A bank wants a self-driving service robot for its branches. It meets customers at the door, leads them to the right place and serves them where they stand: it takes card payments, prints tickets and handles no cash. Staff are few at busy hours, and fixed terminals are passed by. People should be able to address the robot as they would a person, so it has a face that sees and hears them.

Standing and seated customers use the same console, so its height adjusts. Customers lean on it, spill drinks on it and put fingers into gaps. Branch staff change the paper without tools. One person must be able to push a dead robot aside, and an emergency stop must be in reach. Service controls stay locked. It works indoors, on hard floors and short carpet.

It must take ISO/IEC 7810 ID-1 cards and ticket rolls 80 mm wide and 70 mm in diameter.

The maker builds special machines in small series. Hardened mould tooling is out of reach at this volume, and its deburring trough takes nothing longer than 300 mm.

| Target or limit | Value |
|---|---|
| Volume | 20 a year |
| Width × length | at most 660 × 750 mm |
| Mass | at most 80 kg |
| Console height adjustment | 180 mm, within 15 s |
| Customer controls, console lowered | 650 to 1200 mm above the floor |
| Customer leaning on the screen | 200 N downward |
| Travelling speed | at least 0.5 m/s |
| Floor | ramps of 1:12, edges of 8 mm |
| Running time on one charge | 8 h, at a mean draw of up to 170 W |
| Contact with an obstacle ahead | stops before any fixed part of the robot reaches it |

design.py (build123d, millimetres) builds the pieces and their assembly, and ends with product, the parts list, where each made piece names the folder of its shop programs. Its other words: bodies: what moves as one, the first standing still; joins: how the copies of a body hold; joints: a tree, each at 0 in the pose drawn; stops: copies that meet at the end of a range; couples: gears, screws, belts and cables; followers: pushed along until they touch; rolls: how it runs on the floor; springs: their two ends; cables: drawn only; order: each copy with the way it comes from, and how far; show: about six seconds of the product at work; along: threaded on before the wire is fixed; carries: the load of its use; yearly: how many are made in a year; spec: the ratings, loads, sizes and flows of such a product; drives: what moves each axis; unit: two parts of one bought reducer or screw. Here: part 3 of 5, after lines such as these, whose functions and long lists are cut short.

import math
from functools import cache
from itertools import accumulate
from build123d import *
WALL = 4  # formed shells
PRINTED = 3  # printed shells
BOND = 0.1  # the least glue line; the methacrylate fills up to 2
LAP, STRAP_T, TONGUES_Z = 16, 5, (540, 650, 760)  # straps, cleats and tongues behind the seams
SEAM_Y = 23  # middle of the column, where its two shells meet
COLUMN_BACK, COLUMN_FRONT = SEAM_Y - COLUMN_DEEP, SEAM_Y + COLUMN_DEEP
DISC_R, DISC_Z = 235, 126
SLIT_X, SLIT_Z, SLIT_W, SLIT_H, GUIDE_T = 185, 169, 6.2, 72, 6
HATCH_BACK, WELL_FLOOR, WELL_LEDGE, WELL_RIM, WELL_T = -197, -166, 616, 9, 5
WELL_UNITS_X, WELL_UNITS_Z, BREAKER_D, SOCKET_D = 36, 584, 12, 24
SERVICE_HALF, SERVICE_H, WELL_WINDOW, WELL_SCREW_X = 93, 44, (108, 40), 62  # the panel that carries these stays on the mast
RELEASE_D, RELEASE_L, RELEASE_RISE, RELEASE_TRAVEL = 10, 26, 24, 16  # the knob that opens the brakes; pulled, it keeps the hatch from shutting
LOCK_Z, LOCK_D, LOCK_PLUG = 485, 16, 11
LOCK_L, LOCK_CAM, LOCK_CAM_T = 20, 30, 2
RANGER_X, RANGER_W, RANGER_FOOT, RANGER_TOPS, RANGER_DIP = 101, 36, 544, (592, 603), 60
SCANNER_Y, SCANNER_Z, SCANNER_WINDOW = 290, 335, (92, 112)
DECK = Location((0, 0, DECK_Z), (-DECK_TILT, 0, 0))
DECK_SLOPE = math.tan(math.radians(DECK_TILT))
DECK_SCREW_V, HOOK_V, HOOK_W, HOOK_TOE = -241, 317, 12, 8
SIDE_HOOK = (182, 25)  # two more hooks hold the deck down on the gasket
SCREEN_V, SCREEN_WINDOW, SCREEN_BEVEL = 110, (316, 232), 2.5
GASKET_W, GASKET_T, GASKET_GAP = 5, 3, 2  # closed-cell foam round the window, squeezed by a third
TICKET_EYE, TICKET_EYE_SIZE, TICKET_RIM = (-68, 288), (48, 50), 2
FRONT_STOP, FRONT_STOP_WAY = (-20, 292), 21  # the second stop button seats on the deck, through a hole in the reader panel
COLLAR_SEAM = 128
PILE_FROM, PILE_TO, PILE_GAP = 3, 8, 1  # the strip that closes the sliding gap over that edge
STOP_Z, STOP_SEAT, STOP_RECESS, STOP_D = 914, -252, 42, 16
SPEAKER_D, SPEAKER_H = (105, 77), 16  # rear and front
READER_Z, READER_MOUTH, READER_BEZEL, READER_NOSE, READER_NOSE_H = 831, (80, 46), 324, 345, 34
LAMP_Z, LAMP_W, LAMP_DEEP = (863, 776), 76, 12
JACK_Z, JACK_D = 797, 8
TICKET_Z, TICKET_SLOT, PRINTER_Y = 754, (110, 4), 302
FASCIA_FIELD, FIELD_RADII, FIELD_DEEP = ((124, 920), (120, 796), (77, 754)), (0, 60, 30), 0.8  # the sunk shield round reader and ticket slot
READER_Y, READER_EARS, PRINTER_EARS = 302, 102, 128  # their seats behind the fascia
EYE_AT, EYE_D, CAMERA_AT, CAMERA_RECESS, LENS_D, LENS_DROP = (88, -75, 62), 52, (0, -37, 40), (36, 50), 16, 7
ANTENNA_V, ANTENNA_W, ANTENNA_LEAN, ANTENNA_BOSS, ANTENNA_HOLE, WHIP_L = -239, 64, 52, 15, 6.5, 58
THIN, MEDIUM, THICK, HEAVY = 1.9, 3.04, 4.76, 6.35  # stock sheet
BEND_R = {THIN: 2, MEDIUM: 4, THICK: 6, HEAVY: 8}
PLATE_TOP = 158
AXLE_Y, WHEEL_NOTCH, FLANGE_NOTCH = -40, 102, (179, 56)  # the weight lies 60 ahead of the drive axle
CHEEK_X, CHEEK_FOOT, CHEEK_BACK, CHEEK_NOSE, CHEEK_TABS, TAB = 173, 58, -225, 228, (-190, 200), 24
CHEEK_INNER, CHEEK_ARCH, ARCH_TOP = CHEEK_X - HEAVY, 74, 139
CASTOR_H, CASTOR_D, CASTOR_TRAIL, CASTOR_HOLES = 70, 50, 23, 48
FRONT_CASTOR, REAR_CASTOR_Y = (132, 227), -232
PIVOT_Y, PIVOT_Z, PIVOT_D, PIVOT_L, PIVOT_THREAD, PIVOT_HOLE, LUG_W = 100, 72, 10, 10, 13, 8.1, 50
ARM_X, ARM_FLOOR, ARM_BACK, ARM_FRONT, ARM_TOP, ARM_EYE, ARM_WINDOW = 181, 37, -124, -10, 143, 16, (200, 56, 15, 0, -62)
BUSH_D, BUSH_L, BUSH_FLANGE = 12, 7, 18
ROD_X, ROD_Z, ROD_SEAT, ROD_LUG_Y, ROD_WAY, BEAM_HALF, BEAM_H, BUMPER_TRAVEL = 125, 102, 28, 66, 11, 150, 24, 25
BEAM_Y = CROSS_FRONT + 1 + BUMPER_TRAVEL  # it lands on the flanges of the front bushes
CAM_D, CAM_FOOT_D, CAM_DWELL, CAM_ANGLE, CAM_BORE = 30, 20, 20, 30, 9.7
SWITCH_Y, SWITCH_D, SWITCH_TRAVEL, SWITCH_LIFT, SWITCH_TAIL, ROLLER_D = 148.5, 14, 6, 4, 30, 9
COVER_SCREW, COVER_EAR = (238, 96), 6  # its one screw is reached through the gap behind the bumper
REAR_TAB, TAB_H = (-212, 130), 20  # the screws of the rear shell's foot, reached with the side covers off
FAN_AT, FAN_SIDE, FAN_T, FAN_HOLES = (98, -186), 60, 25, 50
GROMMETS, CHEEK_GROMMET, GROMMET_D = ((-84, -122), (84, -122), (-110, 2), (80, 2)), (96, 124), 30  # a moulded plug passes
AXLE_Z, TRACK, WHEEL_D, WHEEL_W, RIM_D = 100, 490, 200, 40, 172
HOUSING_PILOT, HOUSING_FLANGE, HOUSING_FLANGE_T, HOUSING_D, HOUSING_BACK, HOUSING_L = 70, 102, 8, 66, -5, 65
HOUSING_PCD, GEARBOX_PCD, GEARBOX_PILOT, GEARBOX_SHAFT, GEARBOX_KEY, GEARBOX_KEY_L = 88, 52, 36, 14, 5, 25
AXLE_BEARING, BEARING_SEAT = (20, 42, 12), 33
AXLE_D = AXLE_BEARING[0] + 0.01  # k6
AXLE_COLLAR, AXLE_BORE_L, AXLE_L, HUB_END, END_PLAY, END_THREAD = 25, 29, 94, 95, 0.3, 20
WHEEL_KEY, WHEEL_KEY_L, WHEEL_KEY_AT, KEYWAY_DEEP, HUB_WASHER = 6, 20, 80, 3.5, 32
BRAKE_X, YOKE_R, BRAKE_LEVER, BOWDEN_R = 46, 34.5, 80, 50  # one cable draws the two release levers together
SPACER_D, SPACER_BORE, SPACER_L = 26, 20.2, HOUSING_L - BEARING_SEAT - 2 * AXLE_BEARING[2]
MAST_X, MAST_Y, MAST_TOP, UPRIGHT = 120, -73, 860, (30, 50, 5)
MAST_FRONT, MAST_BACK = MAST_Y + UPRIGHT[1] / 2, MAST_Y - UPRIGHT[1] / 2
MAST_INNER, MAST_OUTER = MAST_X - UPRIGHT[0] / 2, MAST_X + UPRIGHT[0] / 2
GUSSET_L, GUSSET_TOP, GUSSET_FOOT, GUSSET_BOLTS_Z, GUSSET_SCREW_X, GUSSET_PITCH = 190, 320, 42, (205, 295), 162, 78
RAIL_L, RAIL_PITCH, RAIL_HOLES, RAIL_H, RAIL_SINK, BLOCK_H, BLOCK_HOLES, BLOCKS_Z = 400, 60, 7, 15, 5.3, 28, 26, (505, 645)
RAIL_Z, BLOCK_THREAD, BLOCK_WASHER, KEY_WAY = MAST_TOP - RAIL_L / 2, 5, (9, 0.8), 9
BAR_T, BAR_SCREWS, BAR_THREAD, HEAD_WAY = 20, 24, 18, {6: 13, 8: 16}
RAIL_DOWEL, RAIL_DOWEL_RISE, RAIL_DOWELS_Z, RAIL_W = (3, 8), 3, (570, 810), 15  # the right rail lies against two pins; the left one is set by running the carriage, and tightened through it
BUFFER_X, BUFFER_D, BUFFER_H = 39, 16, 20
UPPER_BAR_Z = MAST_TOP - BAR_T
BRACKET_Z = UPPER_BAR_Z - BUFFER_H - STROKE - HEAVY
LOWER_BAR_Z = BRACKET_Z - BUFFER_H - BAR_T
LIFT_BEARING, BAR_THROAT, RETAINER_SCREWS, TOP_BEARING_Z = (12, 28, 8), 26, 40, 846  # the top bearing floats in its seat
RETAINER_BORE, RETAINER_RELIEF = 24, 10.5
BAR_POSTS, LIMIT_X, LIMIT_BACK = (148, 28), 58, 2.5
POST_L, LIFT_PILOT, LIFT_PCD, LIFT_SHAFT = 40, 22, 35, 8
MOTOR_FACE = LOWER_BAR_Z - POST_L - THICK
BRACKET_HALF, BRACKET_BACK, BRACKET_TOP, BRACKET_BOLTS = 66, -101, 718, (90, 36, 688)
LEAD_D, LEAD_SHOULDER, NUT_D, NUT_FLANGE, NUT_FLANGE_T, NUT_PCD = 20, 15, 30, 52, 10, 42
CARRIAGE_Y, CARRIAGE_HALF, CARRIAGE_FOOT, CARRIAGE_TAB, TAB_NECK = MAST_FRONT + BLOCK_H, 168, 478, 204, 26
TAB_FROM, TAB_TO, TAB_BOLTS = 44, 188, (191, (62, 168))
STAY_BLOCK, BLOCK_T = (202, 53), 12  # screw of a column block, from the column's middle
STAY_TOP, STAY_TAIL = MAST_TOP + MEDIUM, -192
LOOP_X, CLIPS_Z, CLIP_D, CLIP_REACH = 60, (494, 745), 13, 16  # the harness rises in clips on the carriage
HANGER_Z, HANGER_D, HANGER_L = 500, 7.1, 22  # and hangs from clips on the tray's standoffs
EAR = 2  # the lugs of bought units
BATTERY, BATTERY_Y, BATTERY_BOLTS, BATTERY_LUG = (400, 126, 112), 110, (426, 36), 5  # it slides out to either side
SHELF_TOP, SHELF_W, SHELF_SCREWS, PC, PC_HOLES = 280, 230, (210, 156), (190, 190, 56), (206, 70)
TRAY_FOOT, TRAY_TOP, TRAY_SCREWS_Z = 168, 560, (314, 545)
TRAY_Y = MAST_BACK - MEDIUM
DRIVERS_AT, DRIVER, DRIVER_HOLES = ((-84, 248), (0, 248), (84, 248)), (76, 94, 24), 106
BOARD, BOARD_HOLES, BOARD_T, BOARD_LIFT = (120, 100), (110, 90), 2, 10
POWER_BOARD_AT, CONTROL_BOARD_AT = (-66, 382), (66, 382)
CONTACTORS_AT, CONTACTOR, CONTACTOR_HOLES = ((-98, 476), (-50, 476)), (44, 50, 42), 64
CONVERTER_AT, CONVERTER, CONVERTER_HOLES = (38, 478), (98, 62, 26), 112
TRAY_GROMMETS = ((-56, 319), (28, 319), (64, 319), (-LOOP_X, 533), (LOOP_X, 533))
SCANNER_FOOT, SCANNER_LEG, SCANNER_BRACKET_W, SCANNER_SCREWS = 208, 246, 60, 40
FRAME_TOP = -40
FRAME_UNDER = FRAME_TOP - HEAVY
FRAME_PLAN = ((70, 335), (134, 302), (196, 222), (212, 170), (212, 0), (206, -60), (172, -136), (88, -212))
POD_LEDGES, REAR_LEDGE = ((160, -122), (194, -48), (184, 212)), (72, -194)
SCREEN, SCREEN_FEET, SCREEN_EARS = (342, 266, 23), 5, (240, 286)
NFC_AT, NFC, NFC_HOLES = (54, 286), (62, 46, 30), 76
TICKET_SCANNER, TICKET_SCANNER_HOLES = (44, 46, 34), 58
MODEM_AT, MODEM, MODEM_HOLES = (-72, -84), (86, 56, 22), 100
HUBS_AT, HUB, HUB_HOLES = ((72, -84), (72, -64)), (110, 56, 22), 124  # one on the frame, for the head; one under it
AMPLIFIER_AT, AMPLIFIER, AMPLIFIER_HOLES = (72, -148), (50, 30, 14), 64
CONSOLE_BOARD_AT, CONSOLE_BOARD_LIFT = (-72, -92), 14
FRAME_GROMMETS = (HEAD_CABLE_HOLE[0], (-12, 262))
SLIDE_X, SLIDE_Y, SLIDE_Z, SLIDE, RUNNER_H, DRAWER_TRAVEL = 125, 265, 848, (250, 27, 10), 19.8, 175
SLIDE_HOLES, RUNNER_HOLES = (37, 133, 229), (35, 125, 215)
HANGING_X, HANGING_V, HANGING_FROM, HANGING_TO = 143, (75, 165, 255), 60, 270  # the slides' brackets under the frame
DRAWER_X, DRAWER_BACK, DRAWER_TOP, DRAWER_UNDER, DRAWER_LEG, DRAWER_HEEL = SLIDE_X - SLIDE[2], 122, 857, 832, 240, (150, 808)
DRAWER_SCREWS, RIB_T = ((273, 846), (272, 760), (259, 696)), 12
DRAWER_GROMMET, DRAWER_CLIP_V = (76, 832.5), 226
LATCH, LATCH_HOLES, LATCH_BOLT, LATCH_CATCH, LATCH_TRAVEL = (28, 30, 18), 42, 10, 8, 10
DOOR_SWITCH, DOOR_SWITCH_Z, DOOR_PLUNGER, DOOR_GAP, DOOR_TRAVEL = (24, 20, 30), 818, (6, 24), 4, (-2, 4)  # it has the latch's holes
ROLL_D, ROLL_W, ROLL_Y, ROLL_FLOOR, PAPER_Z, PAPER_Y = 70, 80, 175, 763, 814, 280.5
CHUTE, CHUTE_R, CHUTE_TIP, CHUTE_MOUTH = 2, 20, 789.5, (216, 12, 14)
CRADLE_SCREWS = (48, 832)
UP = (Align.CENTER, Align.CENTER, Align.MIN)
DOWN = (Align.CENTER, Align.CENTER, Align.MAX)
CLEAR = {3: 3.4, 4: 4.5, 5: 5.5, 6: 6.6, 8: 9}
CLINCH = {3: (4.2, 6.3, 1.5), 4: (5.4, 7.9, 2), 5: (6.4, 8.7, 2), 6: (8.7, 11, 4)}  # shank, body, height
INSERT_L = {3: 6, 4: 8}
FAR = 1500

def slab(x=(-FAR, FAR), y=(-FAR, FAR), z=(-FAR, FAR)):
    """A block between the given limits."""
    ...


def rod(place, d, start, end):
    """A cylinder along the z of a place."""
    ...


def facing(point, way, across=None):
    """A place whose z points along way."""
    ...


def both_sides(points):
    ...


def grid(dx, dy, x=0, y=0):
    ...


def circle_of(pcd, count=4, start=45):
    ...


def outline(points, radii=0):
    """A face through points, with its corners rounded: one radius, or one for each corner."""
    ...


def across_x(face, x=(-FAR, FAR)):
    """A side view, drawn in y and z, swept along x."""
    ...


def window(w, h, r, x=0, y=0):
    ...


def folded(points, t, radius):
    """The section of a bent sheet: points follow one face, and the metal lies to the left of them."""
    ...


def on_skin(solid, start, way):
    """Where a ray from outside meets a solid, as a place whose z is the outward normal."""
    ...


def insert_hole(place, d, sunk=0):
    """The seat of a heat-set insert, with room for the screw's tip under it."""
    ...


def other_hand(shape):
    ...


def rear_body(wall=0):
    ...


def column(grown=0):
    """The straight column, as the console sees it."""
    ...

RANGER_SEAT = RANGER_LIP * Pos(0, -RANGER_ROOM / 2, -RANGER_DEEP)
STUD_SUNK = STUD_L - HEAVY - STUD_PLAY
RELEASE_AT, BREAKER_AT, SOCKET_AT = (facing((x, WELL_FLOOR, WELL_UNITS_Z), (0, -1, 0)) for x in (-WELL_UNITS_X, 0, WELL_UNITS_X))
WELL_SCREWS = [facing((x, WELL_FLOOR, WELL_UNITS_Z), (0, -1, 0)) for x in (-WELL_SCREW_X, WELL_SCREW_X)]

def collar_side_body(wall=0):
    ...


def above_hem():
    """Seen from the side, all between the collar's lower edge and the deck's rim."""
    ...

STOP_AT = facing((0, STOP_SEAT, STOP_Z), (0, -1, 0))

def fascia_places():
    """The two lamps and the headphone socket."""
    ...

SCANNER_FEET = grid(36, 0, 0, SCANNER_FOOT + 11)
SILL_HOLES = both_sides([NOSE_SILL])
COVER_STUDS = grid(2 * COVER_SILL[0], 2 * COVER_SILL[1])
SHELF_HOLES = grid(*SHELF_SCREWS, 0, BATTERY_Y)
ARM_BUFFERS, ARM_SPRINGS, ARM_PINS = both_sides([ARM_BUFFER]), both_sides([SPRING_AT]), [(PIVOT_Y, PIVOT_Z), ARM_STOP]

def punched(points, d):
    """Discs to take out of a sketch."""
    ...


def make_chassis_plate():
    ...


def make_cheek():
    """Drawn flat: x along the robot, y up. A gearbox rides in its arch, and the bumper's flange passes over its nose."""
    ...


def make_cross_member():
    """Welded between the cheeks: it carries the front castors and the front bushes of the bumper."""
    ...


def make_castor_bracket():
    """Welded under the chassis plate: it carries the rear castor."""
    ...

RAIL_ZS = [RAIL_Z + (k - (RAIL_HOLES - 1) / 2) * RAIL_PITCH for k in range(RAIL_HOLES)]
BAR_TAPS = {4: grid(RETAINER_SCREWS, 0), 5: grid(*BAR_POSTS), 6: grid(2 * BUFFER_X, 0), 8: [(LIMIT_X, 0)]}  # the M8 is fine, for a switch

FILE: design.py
def make_bearing_retainer():
    """Takes the lead screw's upward thrust from the face of the 6001's outer ring.
    The heads of the lead nut's screws sink into its four reliefs as the buffers give."""
    with BuildPart() as retainer:
        with BuildSketch():
            RectangleRounded(RETAINER_SCREWS + 14, UPRIGHT[1], 8)
            add(punched([(0, 0)], RETAINER_BORE) + punched(BAR_TAPS[4], CLEAR[4]) + punched(circle_of(NUT_PCD), RETAINER_RELIEF), mode=Mode.SUBTRACT)
        extrude(amount=THICK)
    return retainer.part


def make_motor_plate():
    with BuildPart() as plate:
        with BuildSketch():
            RectangleRounded(BAR_POSTS[0] + 20, UPRIGHT[1] - 4, 6)
            add(punched([(0, 0)], LIFT_PILOT + 0.2) + punched(circle_of(LIFT_PCD), CLEAR[4]) + punched(BAR_TAPS[5], CLEAR[5]), mode=Mode.SUBTRACT)
        extrude(amount=THICK)
    return plate.part


BRACKET_HOLES = grid(*BRACKET_BOLTS[:2], 0, BRACKET_BOLTS[2])
BLOCK_SCREWS = [p for x in (-MAST_X, MAST_X) for z in BLOCKS_Z for p in grid(BLOCK_HOLES, BLOCK_HOLES, x, z)]


def make_nut_bracket():
    """Carries the carriage on the nut's flange; it meets the buffers and is what the limit switches see.
    Its screws and the nut's are tightened last, with the carriage down, so that the nut centres itself."""
    with BuildPart() as bracket:
        with BuildSketch(Plane.YZ):
            add(folded([(BRACKET_BACK, BRACKET_Z), (CARRIAGE_Y, BRACKET_Z), (CARRIAGE_Y, BRACKET_TOP)], HEAVY, BEND_R[HEAVY]))
        extrude(amount=BRACKET_HALF, both=True)
        with Locations((0, MAST_Y, BRACKET_Z)):
            Hole(NUT_D / 2 + 0.25)
            with PolarLocations(NUT_PCD / 2, 4, 45):
                Hole(2.5)  # M5
        with Locations(*[facing((x, CARRIAGE_Y, z), (0, 1, 0)) for x, z in BRACKET_HOLES]):
            Hole(3, 2 * HEAVY)  # M6
    return bracket.part


CLIP_SCREWS = both_sides([(LOOP_X - CLIP_REACH, z) for z in CLIPS_Z])
TAB_HOLES = both_sides([(TAB_BOLTS[0], v) for v in TAB_BOLTS[1]])
UNDER_BLOCKS = (0, 3)  # the rail screws that the lowered blocks cover


def make_carriage():
    """A channel on the four rail blocks; its two tabs lie in the slope of the console's frame."""
    neck, back = FRAME_UNDER - TAB_NECK, CARRIAGE_Y + THICK + BEND_R[THICK] + 3
    corner = (DECK * Pos(0, TAB_TO, neck)).position
    top = corner.Z + (corner.Y - back) * DECK_SLOPE
    with BuildPart() as carriage:
        with BuildSketch(Plane.XY.offset(CARRIAGE_FOOT)):
            add(folded([(-CARRIAGE_HALF, 200), (-CARRIAGE_HALF, CARRIAGE_Y), (CARRIAGE_HALF, CARRIAGE_Y), (CARRIAGE_HALF, 200)], THICK, BEND_R[THICK]))
        extrude(amount=top - CARRIAGE_FOOT)
        add(across_x(outline([(-100, CARRIAGE_FOOT), (25, CARRIAGE_FOOT), (corner.Y, corner.Z), (back, top), (-100, top)], [0, 10, 0, 0, 0])), mode=Mode.INTERSECT)
        with BuildSketch(Plane(DECK * facing((0, TAB_TO, 0), (0, -1, 0)))):
            add(folded([(CARRIAGE_TAB, FRAME_UNDER), (CARRIAGE_HALF - THICK, FRAME_UNDER), (CARRIAGE_HALF - THICK, neck)], THICK, BEND_R[THICK]))
            mirror(about=Plane.YZ)
        extrude(amount=TAB_TO - TAB_FROM)
        with BuildSketch(Plane.XZ.offset(-CARRIAGE_Y)):
            add(punched(BLOCK_SCREWS, 5) + punched(BRACKET_HOLES, CLEAR[6] + 0.4) + punched(CLIP_SCREWS, 4) + [window(150, 100, 20, 0, 560), window(200, 160, 20, 0, 850)])
            add(punched([(-MAST_X, z) for k, z in enumerate(RAIL_ZS) if k not in UNDER_BLOCKS], KEY_WAY))  # a key reaches the left rail's screws; the other two with the carriage 60 up
        extrude(amount=-THICK, mode=Mode.SUBTRACT)
        with Locations(*[DECK * Pos(x, v, FRAME_UNDER) for x, v in TAB_HOLES]):
            Hole(CLINCH[6][0] / 2, 2 * THICK)
    return carriage.part


REAR_STAY_NUTS, FRONT_STAY_NUTS = ([(x, SEAM_Y + way * y) for x, y in both_sides([STAY_BLOCK])] for way in (-1, 1))
REAR_STAY_NUTS += [(0, STAY_TAIL)]


def make_stay():
    """Steadies the top of the column's shells on the mast; its tail carries the rear sleeve's back."""
    x, y = STAY_BLOCK
    edge = [(12, STAY_TAIL - 11), (50, -108), (130, -108), (175, -98), (x + 11, SEAM_Y - y - 14), (x + 11, SEAM_Y + y + 14), (CARRIAGE_HALF + 8, SEAM_Y + y + 14), (CARRIAGE_HALF + 8, MAST_FRONT + 4)]
    with BuildPart() as stay:
        with BuildSketch(Plane.XY.offset(MAST_TOP)):
            add(outline(edge + [(-a, b) for a, b in edge[::-1]], 8))
            add(punched(REAR_STAY_NUTS + FRONT_STAY_NUTS, CLINCH[4][0]) + punched(grid(*BAR_POSTS, 0, MAST_Y), CLEAR[5]) + punched([(LIMIT_X, MAST_Y)], 16), mode=Mode.SUBTRACT)
        extrude(amount=MEDIUM)
    return stay.part


# ================================================================ trays and brackets
TRAY = facing((0, TRAY_Y, 0), (0, -1, 0))
TRAY_UNITS = [p for at in DRIVERS_AT for p in grid(0, DRIVER_HOLES, *at)] + [p for at in CONTACTORS_AT for p in grid(0, CONTACTOR_HOLES, *at)] + grid(CONVERTER_HOLES, 0, *CONVERTER_AT)
TRAY_STANDOFFS = grid(*BOARD_HOLES, *POWER_BOARD_AT) + grid(*BOARD_HOLES, *CONTROL_BOARD_AT)
TRAY_HOLES = both_sides([(MAST_X, z) for z in TRAY_SCREWS_Z])
HANGERS = both_sides([(LOOP_X - CLIP_REACH, HANGER_Z)])


def make_electronics_tray():
    """It spreads the drivers' heat. Drawn flat; its face toward the units is z = 0."""
    with BuildPart() as tray:
        with BuildSketch():
            add(window(2 * MAST_OUTER - 2, TRAY_TOP - TRAY_FOOT, 6, 0, (TRAY_TOP + TRAY_FOOT) / 2))
            add(punched(TRAY_UNITS, CLINCH[4][0]) + punched(TRAY_STANDOFFS, CLINCH[3][0]) + punched(TRAY_HOLES, CLEAR[4] + 0.5), mode=Mode.SUBTRACT)
            add(punched(TRAY_GROMMETS, GROMMET_D) + punched(HANGERS, HANGER_D), mode=Mode.SUBTRACT)
        extrude(amount=-MEDIUM)
    return tray.part


SERVICE_SCREWS = [facing((x, TRAY_Y, WELL_UNITS_Z), (0, -1, 0)) for x in (-MAST_X, MAST_X)]


def make_service_panel():
    """A bridge across the mast's back for the brake release, the main breaker and the charging socket, so that their cables stay when the rear shell comes off."""
    edge = [(MAST_OUTER - 1, MAST_BACK), (SERVICE_HALF, MAST_BACK), (SERVICE_HALF, WELL_FLOOR + MEDIUM)]
    with BuildPart() as panel:
        with BuildSketch(Plane.XY.offset(WELL_UNITS_Z)):
            add(folded(edge + [(-x, y) for x, y in edge[::-1]], MEDIUM, BEND_R[MEDIUM]))
        extrude(amount=SERVICE_H / 2, both=True)
        for at, d in ((RELEASE_AT, RELEASE_D), (BREAKER_AT, BREAKER_D), (SOCKET_AT, SOCKET_D)):
            with Locations(at):
                Hole(d / 2 + 0.2)
        with Locations(*WELL_SCREWS):
            Hole(CLINCH[4][0] / 2)
        with Locations(*SERVICE_SCREWS):
            Hole(CLEAR[4] / 2 + 0.25)
    return panel.part


PC_FEET = grid(*PC_HOLES, 0, BATTERY_Y)


def make_computer_shelf():
    """A tunnel, through which the battery slides."""
    leg, toe = BATTERY[1] / 2 + 2, SHELF_SCREWS[1] / 2 + 8
    with BuildPart() as shelf:
        with BuildSketch(Plane.YZ):
            with Locations((BATTERY_Y, 0)):
                add(folded([(-toe, PLATE_TOP), (-leg, PLATE_TOP), (-leg, SHELF_TOP - THIN), (leg, SHELF_TOP - THIN), (leg, PLATE_TOP), (toe, PLATE_TOP)], THIN, BEND_R[THIN]))
        extrude(amount=SHELF_W / 2, both=True)
        with Locations(*SHELF_HOLES):
            Hole(CLEAR[4] / 2 + 0.5)
        with Locations(*PC_FEET):
            Hole(CLINCH[4][0] / 2)
    return shelf.part


SCANNER_HOLES = grid(SCANNER_SCREWS, 0, 0, SCANNER_Y)


def make_scanner_bracket():
    with BuildPart() as bracket:
        with BuildSketch(Plane.YZ):
            add(folded([(SCANNER_FOOT, PLATE_TOP), (SCANNER_LEG, PLATE_TOP), (SCANNER_LEG, SCANNER_Z - MEDIUM), (SCANNER_Y + 26, SCANNER_Z - MEDIUM)], MEDIUM, BEND_R[MEDIUM]))
        extrude(amount=SCANNER_BRACKET_W / 2, both=True)
        with Locations(*[(x, y, PLATE_TOP) for x, y in SCANNER_FEET]):
            Hole(CLEAR[4] / 2)
        with Locations(*[(x, y, SCANNER_Z) for x, y in SCANNER_HOLES]):
            Hole(CLEAR[3] / 2)
    return bracket.part


SHIMMED = both_sides(POD_LEDGES)
LEDGES = SHIMMED + both_sides([REAR_LEDGE])
ON_FRAME = grid(NFC_HOLES, 0, *NFC_AT) + grid(TICKET_SCANNER_HOLES, 0, *TICKET_EYE) + grid(MODEM_HOLES, 0, *MODEM_AT) + grid(HUB_HOLES, 0, *HUBS_AT[0])
UNDER_FRAME = grid(HUB_HOLES, 0, *HUBS_AT[1]) + grid(AMPLIFIER_HOLES, 0, *AMPLIFIER_AT)
FRAME_STANDOFFS = grid(*BOARD_HOLES, *CONSOLE_BOARD_AT)
FRAME_CLIPS = both_sides([(DRAWER_GROMMET[0] - CLIP_REACH, DRAWER_CLIP_V)])
HANGING_SCREWS = both_sides([(HANGING_X, v) for v in HANGING_V])
SCREEN_HOLES = grid(*SCREEN_EARS, 0, SCREEN_V)
HOOKS = [(0, HOOK_V), *both_sides([SIDE_HOOK])]


def make_console_frame():
    with BuildPart() as frame:
        with BuildSketch(Plane.XY.offset(FRAME_UNDER)):
            add(outline([*FRAME_PLAN, *((-x, v) for x, v in FRAME_PLAN[::-1])], 30))
            add(punched(ON_FRAME + UNDER_FRAME + SCREEN_HOLES + FRAME_CLIPS + HANGING_SCREWS, 4), mode=Mode.SUBTRACT)  # tapped
            add(punched(FRAME_STANDOFFS, CLINCH[3][0]), mode=Mode.SUBTRACT)
            add(punched(SHIMMED, 5.5) + punched(both_sides([REAR_LEDGE]), CLEAR[4]), mode=Mode.SUBTRACT)
            add(punched(TAB_HOLES, CLEAR[6] + 1) + punched(FRAME_GROMMETS, GROMMET_D), mode=Mode.SUBTRACT)
            add([window(250, 200, 25, 0, SCREEN_V), *(window(HOOK_W + 2, 2 * HOOK_TOE + 6, 0, x, v - HOOK_TOE - 2) for x, v in HOOKS)], mode=Mode.SUBTRACT)
        extrude(amount=HEAVY)
    return frame.part


LATCH_Y, LATCH_Z = DRAWER_HEEL[0] + 0.3 + LATCH_BOLT / 2, DRAWER_HEEL[1] - 3 - LATCH[1] / 2
SLIDE_SCREWS = [(SLIDE_Y - back, SLIDE_Z) for back in SLIDE_HOLES[::2]]
RUNNER_SCREWS = [(SLIDE_Y - back, SLIDE_Z) for back in RUNNER_HOLES[:2]]
LATCH_SCREWS = grid(LATCH_HOLES, 0, LATCH_Y, LATCH_Z)
DOOR_SWITCH_Y = DRAWER_BACK - DOOR_GAP - DOOR_SWITCH[0] / 2
DOOR_SWITCH_SCREWS = grid(LATCH_HOLES, 0, DOOR_SWITCH_Y, DOOR_SWITCH_Z)
CRADLE_SEATS = [facing((x, DRAWER_BACK + MEDIUM, z), (0, -1, 0)) for x, z in grid(CRADLE_SCREWS[0], 0, 0, CRADLE_SCREWS[1])]


def slide_bracket(ear, holes):
    """Hangs a slide under the console's frame; its ear carries the drawer's latch or switch."""
    top = [(DECK * Pos(0, v, FRAME_UNDER + w)).position for v, w in ((HANGING_FROM, -12), (HANGING_FROM, 5), (HANGING_TO, 5), (HANGING_TO, -12))]
    (front, _), (back, _) = SLIDE_SCREWS
    side = [*((p.Y, p.Z) for p in top), (front + 12, SLIDE_Z + 12), (front + 12, SLIDE_Z - 11), *ear, (back - 12, SLIDE_Z - 11)]
    with BuildPart() as bracket:
        with BuildSketch(Plane(DECK * facing((0, 0, 0), (0, -1, 0)))):
            add(folded([(HANGING_X + 9, FRAME_UNDER), (SLIDE_X, FRAME_UNDER), (SLIDE_X, -300)], MEDIUM, BEND_R[MEDIUM]))
        extrude(amount=-400)
        add(across_x(outline(side, [0] * 4 + [5] * (len(side) - 4))), mode=Mode.INTERSECT)
        with Locations(*[facing((SLIDE_X, y, z), (-1, 0, 0)) for y, z in (*SLIDE_SCREWS, *holes)]):
            Hole(CLINCH[4][0] / 2)
        with Locations(*[DECK * Pos(HANGING_X, v, FRAME_UNDER) for v in HANGING_V]):
            Hole(CLEAR[4] / 2 + 0.5)
    return bracket.part


def make_right_slide_bracket():
    reach = LATCH_HOLES / 2 + 9
    return slide_bracket([(LATCH_Y + reach, SLIDE_Z - 11), (LATCH_Y + reach, LATCH_Z - 16), (LATCH_Y - reach, LATCH_Z - 16), (LATCH_Y - 2 * reach, SLIDE_Z - 11)], LATCH_SCREWS)


def make_left_slide_bracket():
    reach, foot = LATCH_HOLES / 2 + 9, DOOR_SWITCH_Z - DOOR_SWITCH[1] / 2 - 1
    return other_hand(slide_bracket([(DOOR_SWITCH_Y + reach, SLIDE_Z - 11), (DOOR_SWITCH_Y + reach, foot), (DOOR_SWITCH_Y - reach, foot)], DOOR_SWITCH_SCREWS))


def make_drawer():
    """Its two legs reach down ahead of the column and carry the fascia; the latch's bolt stands before its heel."""
    (high, _), (middle, z), (low, foot) = DRAWER_SCREWS
    side = [(0, DRAWER_TOP), (high + 8, DRAWER_TOP), (middle + 8, z), (low + 8, foot - 8), (DRAWER_LEG + 8, foot - 8), (DRAWER_LEG, DRAWER_UNDER), (DRAWER_HEEL[0], DRAWER_UNDER), DRAWER_HEEL, (0, DRAWER_HEEL[1])]
    with BuildPart() as drawer:
        with BuildSketch(Plane.XY.offset(foot - 10)):
            add(folded([(-DRAWER_X, 300), (-DRAWER_X, DRAWER_BACK), (DRAWER_X, DRAWER_BACK), (DRAWER_X, 300)], MEDIUM, BEND_R[MEDIUM]))
        extrude(amount=200)
        add(across_x(outline(side, [0, 5, 0, 5, 5, 6, 4, 0, 0])), mode=Mode.INTERSECT)
        for d, points in ((CLINCH[4][0], RUNNER_SCREWS), (CLEAR[4] + 1, DRAWER_SCREWS)):
            with Locations(*[facing((0, y, z), (1, 0, 0)) for y, z in points]):
                Hole(d / 2)
        with Locations(*CRADLE_SEATS):
            Hole(CLEAR[4] / 2)
        with Locations(*[facing((x, DRAWER_BACK, z), (0, 1, 0)) for x, z in both_sides([DRAWER_GROMMET])]):
            Hole(GROMMET_D / 2)
    return drawer.part


def make_paper_cradle():
    """The roll is dropped in from above. Its end is pushed into the funnel, and a closed chute leads it under the card reader and down into the printer."""
    r, back, top, half = ROLL_D / 2 + 2, DRAWER_BACK + MEDIUM, CRADLE_SCREWS[1] + 10, ROLL_W / 2 + 1
    mouth, high, long = CHUTE_MOUTH

    def floor(t):
        return [(ROLL_Y + r + t, ROLL_FLOOR - t), (ROLL_Y + r + t, PAPER_Z - t), (PAPER_Y - t, PAPER_Z - t), (PAPER_Y - t, CHUTE_TIP)]

    def roof(t):
        return [(PAPER_Y + CHUTE + t, CHUTE_TIP), (PAPER_Y + CHUTE + t, PAPER_Z + CHUTE + t), (mouth + long + t / 3, PAPER_Z + CHUTE + t), (mouth + t / 3, PAPER_Z + high + t)]

    with BuildPart() as cradle:
        outside = [(back, top), (back, ROLL_FLOOR - PRINTED), *floor(PRINTED), *roof(PRINTED), (ROLL_Y - r, top)]
        add(across_x(outline(outside, [0, r + PRINTED, r + PRINTED, 4, CHUTE_R - PRINTED, 0, 0, CHUTE_R + CHUTE + PRINTED, 6, 0, 0]), (-half - PRINTED, half + PRINTED)))
        room = [(ROLL_Y - r, 900), (ROLL_Y - r, ROLL_FLOOR), *floor(0), *roof(0), (mouth, 900)]
        add(across_x(outline(room, [0, r - 0.5, r - 0.5, 4 + PRINTED, CHUTE_R, 0, 0, CHUTE_R + CHUTE, 6 + PRINTED, 0, 0]), (-half, half)), mode=Mode.SUBTRACT)
        add([insert_hole(p, 4) for p in CRADLE_SEATS], mode=Mode.SUBTRACT)
    return cradle.part


def bare_board():
    with BuildPart() as board:
        with BuildSketch():
            Rectangle(*BOARD)
            add(punched(grid(*BOARD_HOLES), 3.2), mode=Mode.SUBTRACT)
        extrude(amount=BOARD_T)
    return board.part


def make_power_board():
    return bare_board()


def make_control_board():
    return bare_board()


def make_console_board():
    return bare_board()


# ================================================================ standard parts
HEADS = {"cap": {3: (5.5, 3, 2.5), 4: (7, 4, 3), 5: (8.5, 5, 4), 6: (10, 6, 5), 8: (13, 8, 6)}, "button": {3: (5.7, 1.65, 2), 4: (7.6, 2.2, 2.5), 6: (10.5, 3.3, 4)}}


@cache
def screw(kind, d, length):
    """ISO 4762 (cap) or ISO 7380 (button)."""
    across, high, key = HEADS[kind][d]
    with BuildPart() as piece:
        Cylinder(across / 2, high, align=UP)
        if kind == "button":
            fillet(piece.edges().group_by(Axis.Z)[-1], 0.8 * high)
        Cylinder(d / 2, length, align=DOWN)
        with BuildSketch(Plane.XY.offset(high)):
            RegularPolygon(key / 2, 6, major_radius=False)
        extrude(amount=-0.55 * high, mode=Mode.SUBTRACT)
    return piece.part


@cache
def nut(d, flats, high):
    with BuildPart() as piece:
        with BuildSketch():
            RegularPolygon(flats / 2, 6, major_radius=False)
            Circle(d / 2, mode=Mode.SUBTRACT)
        extrude(amount=high)
    return piece.part


@cache
def stack(*steps, bore=0):
    """Round steps (diameter, from, to) along z, with a bore through all."""
    with BuildPart() as piece:
        for d, start, end in steps:
            with Locations((0, 0, start)):
                Cylinder(d / 2, end - start, align=UP)
        if bore:
            Hole(bore / 2)
    return piece.part


@cache
def washer_screw(d, length, across, thick):
    """A cap screw whose washer is captive; the washer bears at z = 0."""
    with BuildPart() as piece:
        add([screw("cap", d, length).moved(Pos(0, 0, thick)), stack((across, 0, thick))])
    return piece.part


def insert(d):
    return stack((d + 1, -INSERT_L[d], 0), bore=d)


def dowel(d, length):
    with BuildPart() as pin:
        Cylinder(d / 2, length, align=UP)
        chamfer(pin.edges().filter_by(GeomType.CIRCLE), d / 10)
    return pin.part


def clinch_nut(d):
    shank, across, high = CLINCH[d]
    return stack((shank, -0.9, 0), (across, 0, high), bore=d)


def inner_ring(bore, outside, wide):
    return stack((bore + 0.32 * (outside - bore), 0, wide), bore=bore)


def outer_ring(bore, outside, wide):
    """With its two seals, which lie a little under the faces."""
    with BuildPart() as ring:
        add(stack((outside, 0, wide), bore=bore + 0.7 * (outside - bore)))
        add(stack((outside - 1, 0.3, wide - 0.3), bore=bore + 0.32 * (outside - bore) + 0.2))
    return ring.part


def bush():
    return stack((BUSH_FLANGE, 0, 1), (BUSH_D, 1 - BUSH_L, 0), bore=PIVOT_D + 0.06)


@cache
def clip(groove, outside, mouth):
    with BuildPart() as piece:
        with BuildSketch():
            Circle(outside / 2)
            Circle(groove / 2, mode=Mode.SUBTRACT)
            with Locations((outside / 2, 0)):
                Rectangle(outside, mouth, mode=Mode.SUBTRACT)
        extrude(amount=1)
    return piece.part


@cache
def snap_bush(t):
    """For a cable through a plate t thick; four fingers catch behind the plate."""
    with BuildPart() as ring:
        add(stack((GROMMET_D + 3, 0, 1.5), (GROMMET_D, -t, 0)))
        with Locations((0, 0, -t)):
            Cone(GROMMET_D / 2 - 0.4, GROMMET_D / 2 + 0.4, 2.5, align=DOWN)
        Hole(GROMMET_D / 2 - 1.2)
        with Locations((0, 0, -0.5)), PolarLocations(GROMMET_D / 2, 4):
            Box(6, 2, 20, align=DOWN, mode=Mode.SUBTRACT)
    return ring.part


@cache
def cable_clip():
    """Its screw is at the origin, and the cables run along y."""
    with BuildPart() as band:
        with BuildSketch(Plane.XZ):
            with Locations((CLIP_REACH, CLIP_D / 2 + 1.2)):
                Circle(CLIP_D / 2 + 1.2)
            with Locations((-5, 0)):
                Rectangle(CLIP_REACH + 4, 2.4, align=Align.MIN)
            with Locations((CLIP_REACH, CLIP_D / 2 + 1.2)):
                Circle(CLIP_D / 2, mode=Mode.SUBTRACT)
        extrude(amount=5, both=True)
        Hole(CLEAR[4] / 2)
    return band.part


def wheel_key():
    with BuildPart() as key:
        with BuildSketch(Plane.YZ):
            SlotOverall(WHEEL_KEY_L, WHEEL_KEY, rotation=90)
        extrude(amount=WHEEL_KEY)
    return key.part


def wheel_motor():
    """Gearbox, brushless motor, brake and encoder, one behind the other."""
    with BuildPart() as case:
        add(stack((GEARBOX_PILOT - 0.04, 0, 3), (62, -58, 0), (57, -116, -58), (54, -144, -116), (44, -160, -144)))
        add(slab((-8, 8), (-33, 33), (-112, -90)) & rod(Pos(), 66, -200, 0))  # lead outlets
        add(rod(Pos(), GEARBOX_SHAFT + 0.2, -20, 5), mode=Mode.SUBTRACT)
        with PolarLocations(GEARBOX_PCD / 2, 4):
            Hole(2.5, 10)
        with Locations(*[facing((x, 0, BRAKE_X - ARM_X - HOUSING_BACK), (x, 0, 0)) for x in (-27, 27)]):
            Hole(2.05, 4.2)  # for the yoke
    return case.part


def brake_yoke():
    """The brake's hand release; the brake's own springs bring it back."""
    with BuildPart() as yoke:
        add(rod(facing((0, 0, 0), (1, 0, 0)), 2 * YOKE_R, -5, 5).cut(rod(facing((0, 0, 0), (1, 0, 0)), 55.6, -6, 6)) & slab(y=(-5, FAR)))
        add([rod(Pos(), 4, *span) for span in ((23, 30), (-30, -23))])
        add([slab(y=(YOKE_R - 0.5, FAR)), rod(facing((0, 0, 0), (0, 1, 0)), 5, 20, 40)], mode=Mode.SUBTRACT)
    return yoke.part


def brake_lever():
    with BuildPart() as lever:
        add(stack((5, YOKE_R - 6, YOKE_R), (9, YOKE_R - 0.5, BRAKE_LEVER + 6)))
        with Locations(facing((0, 0, BRAKE_LEVER), (1, 0, 0))):
            Hole(1)
    return lever.part


def release_bush():
    with BuildPart() as body:
        add(stack((16, 0, 3), (RELEASE_D, -RELEASE_L, 0), bore=2))
        add(rod(Pos(), 6.1, -RELEASE_TRAVEL - 6, 4), mode=Mode.SUBTRACT)
    return body.part

def release_knob():
    with BuildPart() as knob:
        add(stack((6, -RELEASE_TRAVEL - 5, 3), (12, 3, RELEASE_RISE), (28, RELEASE_RISE - 8, RELEASE_RISE)))
        fillet(knob.edges().filter_by(GeomType.CIRCLE).group_by(SortBy.RADIUS)[-1], 2)
    return knob.part


def wheel_motor_shaft():
    with BuildPart() as shaft:
        add(stack((GEARBOX_SHAFT - 0.02, -20, 33)))
        with BuildSketch(Plane.YZ):
            with Locations((0, 18)):
                SlotOverall(GEARBOX_KEY_L, GEARBOX_KEY - 0.02, rotation=90)
        extrude(amount=GEARBOX_SHAFT / 2 + 2)
    return shaft.part


WHEEL_MID = TRACK / 2 - ARM_X


def wheel_centre():
    with BuildPart() as centre:
        add(stack((RIM_D, WHEEL_MID - WHEEL_W / 2, WHEEL_MID + WHEEL_W / 2), bore=RIM_D - 12))
        add(stack((RIM_D - 6, 76, 83), (SPACER_D, HOUSING_L, 70), (38, 70, HUB_END), bore=AXLE_D + 0.02))
        with PolarLocations(52, 6):
            Hole(17)
        add(slab((0, AXLE_BEARING[0] / 2 + 2.8), (-WHEEL_KEY / 2, WHEEL_KEY / 2), (0, 100)), mode=Mode.SUBTRACT)
    return centre.part


def tyre():
    with BuildPart() as tread:
        add(stack((WHEEL_D, WHEEL_MID - WHEEL_W / 2, WHEEL_MID + WHEEL_W / 2), bore=RIM_D))
        fillet(tread.edges().filter_by(GeomType.CIRCLE).group_by(SortBy.RADIUS)[-1], 6)
    return tread.part


CASTOR_AXLE = facing((-CASTOR_TRAIL, 0, CASTOR_D / 2 - CASTOR_H), (0, 1, 0))


def castor_plate():
    with BuildPart() as plate:
        with BuildSketch():
            RectangleRounded(60, 60, 5)
            add(punched(grid(CASTOR_HOLES, CASTOR_HOLES), 6.2), mode=Mode.SUBTRACT)
        extrude(amount=-2)
        add(stack((36, -5.6, -2), (8, -12.2, -2), (11, -14, -12.2)))  # ball race and king pin
    return plate.part


def castor_fork():
    with BuildPart() as fork:
        with BuildSketch(Plane.XZ):
            with Locations((-CASTOR_TRAIL, CASTOR_D / 2 - CASTOR_H)):
                Circle(7.8)
            with Locations((0, -14)):
                Rectangle(40, 8)
            make_hull()
        extrude(amount=14.5, both=True)
        add(slab(y=(-12.5, 12.5), z=(-FAR, -12)), mode=Mode.SUBTRACT)
        add([stack((40, -10, -5.7)), rod(CASTOR_AXLE, 6, -18, 18), rod(CASTOR_AXLE, 10, 14.5, 18), rod(CASTOR_AXLE, 10, -18, -14.5)])
        add(rod(Pos(), 8.2, -20, 0), mode=Mode.SUBTRACT)
    return fork.part


def castor_wheel():
    with BuildPart() as wheel:
        add(rod(CASTOR_AXLE, CASTOR_D, -10, 10))
        fillet(wheel.edges().filter_by(GeomType.CIRCLE), 3.2)
        add(rod(CASTOR_AXLE, 15, -12.3, 12.3))
        add(rod(CASTOR_AXLE, 6.2, -20, 20), mode=Mode.SUBTRACT)
    return wheel.part


def rail_section(play):
    w, n, h = RAIL_W / 2 + play, 5.5 + play, RAIL_H
    edge = [(w, -play), (w, 0.45 * h), (n, 0.58 * h), (n, 0.68 * h), (w, 0.8 * h), (w, h + play)]
    return outline(edge + [(-x, y) for x, y in edge[::-1]])


def rail():
    with BuildPart() as bar:
        extrude(rail_section(0), RAIL_L / 2, both=True)
        with Locations(*[facing((0, RAIL_H, z - RAIL_Z), (0, 1, 0)) for z in RAIL_ZS]):
            CounterBoreHole(CLEAR[4] / 2, 3.75, RAIL_SINK)
    return bar.part


def rail_block():
    with BuildPart() as block:
        add([slab((-17, 17), (4.3, BLOCK_H), (-19.7, 19.7)), slab((-16.5, 16.5), (4.3, BLOCK_H - 1.2), (-30.7, 30.7))])
        extrude(rail_section(0.05), 40, both=True, mode=Mode.SUBTRACT)
        with Locations(*[facing((x, BLOCK_H, z), (0, 1, 0)) for x, z in grid(BLOCK_HOLES, BLOCK_HOLES)]):
            Hole(2, BLOCK_THREAD)
    return block.part


SCREW_SEAT = LOWER_BAR_Z + BAR_T - 2 * LIFT_BEARING[2]
COUPLING_Z, COUPLING_L = MOTOR_FACE + 8, 30


def lead_screw():
    """Tr20 x 4, core 15.5; its ends are machined for 6001 bearings (k5), an M12 x 1 nut and the coupling."""
    foot = LOWER_BAR_Z + BAR_T
    return stack((LIFT_SHAFT, MOTOR_FACE + 24, SCREW_SEAT - 8), (LIFT_BEARING[0], SCREW_SEAT - 8, TOP_BEARING_Z + LIFT_BEARING[2] + 1), (LEAD_SHOULDER, foot, TOP_BEARING_Z), (LEAD_D, foot + 4, TOP_BEARING_Z - 4))


def lead_nut():
    with BuildPart() as piece:
        add(stack((NUT_FLANGE, -NUT_FLANGE_T, 0), (NUT_D, 0, 20), bore=LEAD_D + 0.1))
        with PolarLocations(NUT_PCD / 2, 4, 45):
            Hole(CLEAR[5] / 2)
    return piece.part


def lift_motor():
    with BuildPart() as case:
        add(stack((LIFT_PILOT, 0, 2.5), (42, -50, 0), (41, -117, -50), (38, -131, -117)))
        add(rod(Pos(), LIFT_SHAFT + 0.2, -8, 5), mode=Mode.SUBTRACT)
        with PolarLocations(LIFT_PCD / 2, 4, 45):
            Hole(2, 8)
    return case.part


def limit_switch():
    """M8 inductive, set by its thread: it sees the bracket 1.5 before the buffers do; the driver creeps the rest, and a stall squashes them by only 1."""
    with BuildPart() as switch:
        add([stack((8, -BAR_T - 8, BUFFER_H - LIMIT_BACK)), nut(7, 13, 4)])
    return switch.part


SWITCH_TIP = CHEEK_INNER - ROD_X - CAM_D / 2 + SWITCH_LIFT


def bumper_switch():
    with BuildPart() as switch:
        add([stack((SWITCH_D, -6, 0), (10, -SWITCH_TAIL, -6), (SWITCH_D, 0, 16)), nut(10, 19, 4)])
        add(rod(Pos(), 7.1, 2, 20), mode=Mode.SUBTRACT)
    return switch.part


def roller_plunger():
    with BuildPart() as plunger:
        add([stack((7, 2 + SWITCH_TRAVEL, SWITCH_TIP - ROLLER_D / 2)), rod(facing((0, 0, SWITCH_TIP - ROLLER_D / 2), (0, 1, 0)), ROLLER_D, -2, 2)])
    return plunger.part


def unit(size, screws, hole=CLEAR[4], lug=EAR, fins=0):
    """A cased unit that stands on z = 0, with lugs for its screws, and cooling fins if it has them."""
    with BuildPart() as case:
        with BuildSketch():
            RectangleRounded(*size[:2], 3)
        extrude(amount=size[2])
        with BuildSketch():
            for x, y in screws:
                add(window(*((26, 12) if abs(x) > size[0] / 2 else (12, 26)), 2, x - math.copysign(7, x) * (abs(x) > size[0] / 2), y - math.copysign(7, y) * (abs(y) > size[1] / 2)))
            add(punched(screws, hole), mode=Mode.SUBTRACT)
        extrude(amount=lug)
        if fins:
            with Locations((0, 0, size[2])), GridLocations(size[0] / (fins + 1), 0, fins, 1):
                Box(size[0] / (2 * fins + 2), size[1], 8, mode=Mode.SUBTRACT)
    return case.part


def battery():
    with BuildPart() as pack:
        Box(*BATTERY, align=UP)
        fillet(pack.edges().filter_by(Axis.Z), 8)
        with BuildSketch():
            RectangleRounded(BATTERY_BOLTS[0] + 18, BATTERY_BOLTS[1] + 18, 4)
            add(punched(grid(*BATTERY_BOLTS), CLEAR[6] + 0.4), mode=Mode.SUBTRACT)
        extrude(amount=BATTERY_LUG)
    return pack.part


def fan():
    with BuildPart() as frame:
        with BuildSketch():
            RectangleRounded(FAN_SIDE, FAN_SIDE, 4)
            add(punched([(0, 0)], FAN_SIDE - 3) + punched(grid(FAN_HOLES, FAN_HOLES), 4.3), mode=Mode.SUBTRACT)
            Circle(15.5)
            with PolarLocations(21, 7):
                Rectangle(18, 6, rotation=25)
        extrude(amount=FAN_T)
    return frame.part


def scanner():
    with BuildPart() as body:
        Box(50, 50, 42, align=UP)
        fillet(body.edges().filter_by(Axis.Z), 5)
        add(stack((42, 42, 70)))
        with Locations(*grid(SCANNER_SCREWS, 0)):
            Hole(1.5, 7)
    return body.part


def screen():
    """15 inch open-frame monitor, 304 x 228 active."""
    with BuildPart() as monitor:
        with Locations((0, 0, SCREEN_FEET)):
            Box(*SCREEN, align=UP)
        with BuildSketch(Plane.XY.offset(SCREEN_FEET)):
            RectangleRounded(*(side + 4 + 2 * GASKET_W for side in SCREEN_WINDOW), 6 + GASKET_W)
        extrude(amount=-FRAME_TOP - SCREEN_FEET - WALL - GASKET_GAP)
        for x, y in grid(*SCREEN_EARS):
            way = math.copysign(1, y)
            add([slab((x - 9, x + 9), (y + way * 7, y - way * 24), (0, EAR)), slab((x - 9, x + 9), (y - way * 12, y - way * 24), (0, SCREEN_FEET))])
        with Locations(*grid(*SCREEN_EARS)):
            Hole(CLEAR[4] / 2)
    return monitor.part


def card_reader():
    """Dip reader for ISO 7810 ID-1 cards. Its flange seats at z = 0 and its mouth points to -z."""
    nose = READER_Y - READER_NOSE
    with BuildPart() as reader:
        extrude(window(*READER_MOUTH, 3), READER_Y - READER_BEZEL)
        extrude(window(READER_MOUTH[0] - 6, READER_NOSE_H, 3), nose)
        extrude(window(READER_EARS + 12, 24, 3), EAR)
        extrude(window(72, 22, 2, 0, 4), 72)
        add([slab((-27.5, 27.5), (-0.8, 0.8), (nose - 1, 50)), slab((-11, 11), z=(nose - 1, nose + 16))], mode=Mode.SUBTRACT)
        with Locations(*grid(READER_EARS, 0)):
            Hole(CLEAR[3] / 2)
    return reader.part


def printer():
    with BuildPart() as case:
        add([slab((-52, 52), (-22, 34), (0, 34)), slab((-PRINTER_EARS / 2 - 4, PRINTER_EARS / 2 + 4), (-4.5, 4.5), (0, EAR))])
        add([slab((-42, 42), (-1, 1), (-1, 10)), slab((-42, 42), (24, 35), (PRINTER_Y - PAPER_Y - CHUTE - 0.5, PRINTER_Y - PAPER_Y + 0.5))], mode=Mode.SUBTRACT)  # for 80 paper
        with Locations(*grid(PRINTER_EARS, 0)):
            Hole(CLEAR[3] / 2)
    return case.part


def slide_channel(high, web, lip, length, holes):
    """One member of a ball slide: 1 thick, its front end at x = 0."""
    way = math.copysign(1, lip - web)
    with BuildPart() as member:
        add(slab((-length, 0), (-high / 2, high / 2), (web, lip)))
        add(slab(y=(1 - high / 2, high / 2 - 1), z=(web + way, lip + way)), mode=Mode.SUBTRACT)
        with Locations(*[(-x, 0) for x in holes]):
            Hole(2.15)
    return member.part


def slide():
    length, high, deep = SLIDE
    with BuildPart() as member:
        add(slide_channel(high, 0, deep - 0.8, length, SLIDE_HOLES))
        add([slab((-70, -4), (side * (RUNNER_H / 2 - 0.4), side * (high / 2 - 0.5)), (4.6, 7)) for side in (-1, 1)])  # the rows of balls
        add(slab((-length, 3 - length), (-RUNNER_H / 2, RUNNER_H / 2), (0, deep - 2)))  # the stop at the back
    return member.part


def runner():
    with BuildPart() as member:
        add(slide_channel(RUNNER_H, SLIDE[2], 3.2, SLIDE[0] - 3, RUNNER_HOLES))
        add([slab(y=(side * (RUNNER_H / 2 - 0.45), side * RUNNER_H), z=(4.55, 7.05)) for side in (-1, 1)], mode=Mode.SUBTRACT)
    return member.part


BOLT_SIDES = (SLIDE_X - DRAWER_X - 4, SLIDE_X - DRAWER_X + 6)


def latch():
    with BuildPart() as case:
        add(unit(LATCH, grid(LATCH_HOLES, 0)))
        add(slab((-LATCH_BOLT / 2 - 0.1, LATCH_BOLT / 2 + 0.1), (-LATCH_TRAVEL, FAR), (BOLT_SIDES[0] - 0.1, BOLT_SIDES[1] + 0.1)), mode=Mode.SUBTRACT)
    return case.part


def latch_bolt():
    """Sprung out; the drawer pushes its bevel down as it shuts."""
    half, tip = LATCH_BOLT / 2, DRAWER_HEEL[1] + LATCH_CATCH - LATCH_Z
    with BuildPart() as bolt:
        with BuildSketch(Plane.XY.offset(BOLT_SIDES[0])):
            Polygon((-half, 0), (half, 0), (half, tip), (-half, tip - LATCH_CATCH - 1), align=None)
        extrude(amount=BOLT_SIDES[1] - BOLT_SIDES[0])
    return bolt.part


DOOR_PLUNGER_AT = facing((DOOR_SWITCH[0] / 2, 0, DOOR_PLUNGER[1]), (1, 0, 0))


def door_switch():
    """Its two contacts are closed only over the last 2 of the drawer's way."""
    with BuildPart() as case:
        add(unit(DOOR_SWITCH, grid(LATCH_HOLES, 0)))
        add(rod(DOOR_PLUNGER_AT, DOOR_PLUNGER[0] + 0.2, DOOR_TRAVEL[0] - 14, 1), mode=Mode.SUBTRACT)
    return case.part


def cupped(d, length, cup, deep, *steps):
    """A round unit whose face, at z = 0, is hollow."""
    with BuildPart() as body:
        add(stack((d, -length, 0), *steps))
        Cylinder(cup / 2, 2 * deep, mode=Mode.SUBTRACT)
    return body.part


def loudspeaker(d):
    return cupped(d, 4, d - 7, 2, (30, -SPEAKER_H, -4))


STOP_TRAVEL, STOP_RISE = 3, 20


def stop_body():
    with BuildPart() as body:
        add([stack((20, 0, 3), (STOP_D, -12, 0)), slab((-5.5, 5.5), (-5.5, 5.5), (-25, -12))])
        add(rod(Pos(), 11.2, -7, 4), mode=Mode.SUBTRACT)
    return body.part


def stop_head():
    with BuildPart() as head:
        add(stack((30, 3 + STOP_TRAVEL, STOP_RISE), (11, -3, 10)))
        fillet(head.edges().group_by(Axis.Z)[-1], 6)
    return head.part


def key_lock():
    with BuildPart() as lock:
        add(stack((LOCK_D + 5, 0, 6), (LOCK_D, -LOCK_L, 0), bore=LOCK_PLUG + 0.1))
        chamfer(lock.edges().filter_by(GeomType.CIRCLE).group_by(SortBy.RADIUS)[-1].sort_by(Axis.Z)[-1], 2)
    return lock.part


def lock_plug():
    with BuildPart() as plug:
        add([stack((LOCK_D - 2, 6.1, 9), (LOCK_PLUG, -LOCK_L - 0.2, 7)), slab((-3, 3), (-3, 3), (-LOCK_L - LOCK_CAM_T, 0))])
        add([slab((-1, 1), (-4, 4), (0, 10)), rod(Pos(), 4, -30, 7 - LOCK_L)], mode=Mode.SUBTRACT)
    return plug.part


def lock_cam():
    with BuildPart() as cam:
        with BuildSketch(Plane.XY.offset(-LOCK_L - 0.2)):
            with Locations((0, (LOCK_CAM - 6.5) / 2)):
                SlotOverall(LOCK_CAM + 6.5, 13, rotation=90)
            Rectangle(6.05, 6.05, mode=Mode.SUBTRACT)
        extrude(amount=-LOCK_CAM_T)
    return cam.part


def breaker():
    with BuildPart() as body:
        add([slab((-9, 9), (-20, 20), (-40, 0)), stack((BREAKER_D, 0, 11), (5, 11, 24))])
    return body.part


def plain_box(w, h, t):
    with BuildPart() as body:
        Box(w, h, t, align=UP)
    return body.part


def camera():
    """Its board lies behind z = 0."""
    with BuildPart() as body:
        add([slab((-16, 16), (-16, 16), (-6, 0)), stack((LENS_D, 0, 12))])
        with Locations((0, 0, 12)):
            Cylinder(5, 2, mode=Mode.SUBTRACT)
    return body.part


def antenna():
    with BuildPart() as whip:
        Cylinder(4, WHIP_L, align=UP)
        fillet(whip.edges().sort_by(Axis.Z)[-1], 3)
        Cylinder(3.175, 7, align=UP, mode=Mode.SUBTRACT)  # SMA, 1/4-36
    return whip.part


@cache
def pile_strip(body, x, y):
    """Stuck inside the collar's lower edge, and trimmed to the column: it keeps fingers out of the sliding gap."""
    low, high = (above_hem().moved(Pos(z / 2, z)) for z in (PILE_FROM, PILE_TO))
    with BuildPart() as strip:
        add(body(WALL + BOND))
        add(across_x(low.cut(high).face(), x) & slab(y=y), mode=Mode.INTERSECT)
        add(column(PILE_GAP), mode=Mode.SUBTRACT)
    return strip.part


def right_pile_strip():
    return pile_strip(collar_side_body, (COLLAR_SEAM + 2, 400), (-240, 340))


def left_pile_strip():
    return other_hand(right_pile_strip())


def coupling():
    """Clamp coupling: each end is slit, and drawn shut by its own screw."""
    with BuildPart() as sleeve:
        add(stack((22, 0, COUPLING_L), bore=LIFT_SHAFT))
        for z in (5, COUPLING_L - 5):
            add(slab((0, 20), (-0.5, 0.5), (z - 6, z + 6)), mode=Mode.SUBTRACT)
            add(rod(facing((7.5, 0, z), (0, 1, 0)), 3, -3, 3))
    return sleeve.part


# ================================================================ places
X, Y, Z = Vector(1, 0, 0), Vector(0, 1, 0), Vector(0, 0, 1)
SIDES = (-1, 1)
FLIP = Rot(180, 0, 0)
CLIPS = [facing((x, y, z), Y, X * math.copysign(1, x)) for y, screws in ((CARRIAGE_Y + THICK, CLIP_SCREWS), (TRAY_Y + HANGER_L, HANGERS)) for x, z in screws]
CLIPS += [DECK * facing((x, v, FRAME_UNDER), -Z, X * math.copysign(1, x)) for x, v in FRAME_CLIPS]
DECK_UP, DECK_ALONG = Plane(DECK).z_dir, Plane(DECK).y_dir


def lifted(places, z):
    return [place * Pos(0, 0, z) for place in places]


def upward(points, z, frame=Pos()):
    return [frame * Pos(x, y, z) for x, y in points]


def downward(points, z, frame=Pos()):
    return [place * FLIP for place in upward(points, z, frame)]


def sideways(points, x, way=1, sides=SIDES):
    """Places at x on either side, whose z points outward, or with way = -1 inward."""
    return [facing((side * x, y, z), side * way * X) for side in sides for y, z in points]


def clear_of(solid, place, d):
    """The place, moved along its z until a flange of diameter d lies on the solid."""
    under_flange = Compound(solid.intersect(rod(place, d, -15, 15)).solids()).moved(place.inverse())
    return place * Pos(0, 0, under_flange.bounding_box().max.Z)


DRIVES = [facing((side * ARM_X, AXLE_Y, AXLE_Z), side * X, Z) for side in SIDES]
BRAKES = [Pos(side * BRAKE_X, AXLE_Y, AXLE_Z) for side in SIDES]
AXLE_BEARINGS = [drive * Pos(0, 0, z) for drive in DRIVES for z in (BEARING_SEAT, HOUSING_L - AXLE_BEARING[2])]
CASTORS = [Pos(x, y, CASTOR_H) * Rot(0, 0, 90) for x, y in (*both_sides([FRONT_CASTOR]), (0, REAR_CASTOR_Y))]
PIVOT = facing((0, PIVOT_Y, PIVOT_Z), X)
ARM_SCREWS = sideways(ARM_PINS, CHEEK_X)
REAR_SHELL_SCREWS = sideways([REAR_TAB], CHEEK_X + COVER_EAR) + lifted(WELL_SCREWS, WELL_T)
RODS = [facing((x, BEAM_Y, ROD_Z), Y, Z) for x in (-ROD_X, ROD_X)]
BUMPER_SWITCHES = sideways([(SWITCH_Y, ROD_Z)], CHEEK_INNER, -1)
COVER_LUGS = sideways([(COVER_SCREW[1], DISC_Z)], COVER_SCREW[0])
MAST = Pos(0, MAST_Y)
BAR_FACES = [MAST * Pos(0, 0, LOWER_BAR_Z + BAR_T), MAST * Pos(0, 0, UPPER_BAR_Z) * FLIP]
LIFT_BEARINGS = [MAST * Pos(0, 0, z) for z in (SCREW_SEAT, SCREW_SEAT + LIFT_BEARING[2], TOP_BEARING_Z)]
MAST_BOLTS = [facing((side * MAST_OUTER, MAST_Y, z), side * X) for side in SIDES for z in GUSSET_BOLTS_Z]
COLUMN_BLOCKS = [Pos(0, SEAM_Y, z) * Rot(*turn) for z, turn in ((STAY_TOP, (0, 0, 180)), (STAY_TOP + BLOCK_T, (180, 0, 0)), (MAST_TOP, (0, 180, 0)), (MAST_TOP - BLOCK_T, (0, 0, 0)))]
SILL_SEATS = downward(SILL_HOLES, PLATE_TOP)
STUD_SEATS = downward(COVER_STUDS, PLATE_TOP + STUD_SUNK)
RANGERS = [Pos(x, 0) * RANGER_SEAT for x in (-2 * RANGER_X, 0)]
TONGUES = [Pos(0, SEAM_Y, z) * Rot(0, over, turn) for turn, heights in ((0, TONGUES_Z[::2]), (180, TONGUES_Z[1::2])) for z in heights for over in (0, 180)]
WELL_BACK = lifted((BREAKER_AT, SOCKET_AT, RELEASE_AT), -MEDIUM)
CONSOLE_BOARD = DECK * Pos(*CONSOLE_BOARD_AT, FRAME_TOP - CONSOLE_BOARD_LIFT) * FLIP
SLIDES = [facing((side * SLIDE_X, SLIDE_Y, SLIDE_Z), -side * X, Y) for side in SIDES]
LATCH_AT = facing((SLIDE_X, LATCH_Y, LATCH_Z), -X)
DOOR_SWITCH_AT = facing((-SLIDE_X, DOOR_SWITCH_Y, DOOR_SWITCH_Z), X)
BOARDS = upward((POWER_BOARD_AT, CONTROL_BOARD_AT), BOARD_LIFT - MEDIUM, TRAY)
STOPS = [STOP_AT, DECK * Pos(*FRONT_STOP)]


@cache
def through_wall(body, place, flange, nut_size, sunk=0):
    """Where the flange of a fitting lies on a shell, and where its nut lies behind it."""
    return clear_of(body(sunk), place, flange), clear_of(rod(place, 60, -20, 20).cut(body(WALL)), place * FLIP, nut_size)


def lock_places():
    return through_wall(rear_body, facing((0, COLUMN_BACK, LOCK_Z), -Y), LOCK_D + 5, 22)


def jack_places():
    return through_wall(collar_side_body, fascia_places()[2], JACK_D + 3, 11.6, FIELD_DEEP)


@cache
def guide_places():
    """The back edges of the light guides: two in the rear skirt, two in the fascia."""
    low, middle, high = (on_skin(rear_body(), (SLIT_X + GUIDE_T / 4, -400, SLIT_Z + k * SLIT_H / 2), Y).position for k in (-1, 0, 1))
    rear = [facing((x, middle.Y, SLIT_Z + 0.5), X, high - low) for x in (-SLIT_X, SLIT_X)]
    return [place * Pos(0, -LAMP_DEEP) for place in (*rear, *(Pos(lamp.position) for lamp in fascia_places()[:2]))]


def strip_places():
    return [place * facing((0, -0.1, 0), -Y) for place in guide_places()]


if __name__ == "__main__":
    assembly = Compound(children=[
        Pos() * make_chassis_plate(),  # Chassis plate
        *[facing((side * (CHEEK_X - HEAVY / 2), 0, 0), X) * make_cheek() for side in SIDES],  # Cheek
        Pos() * make_cross_member(),  # Cross member
        Pos() * make_castor_bracket(),  # Castor bracket
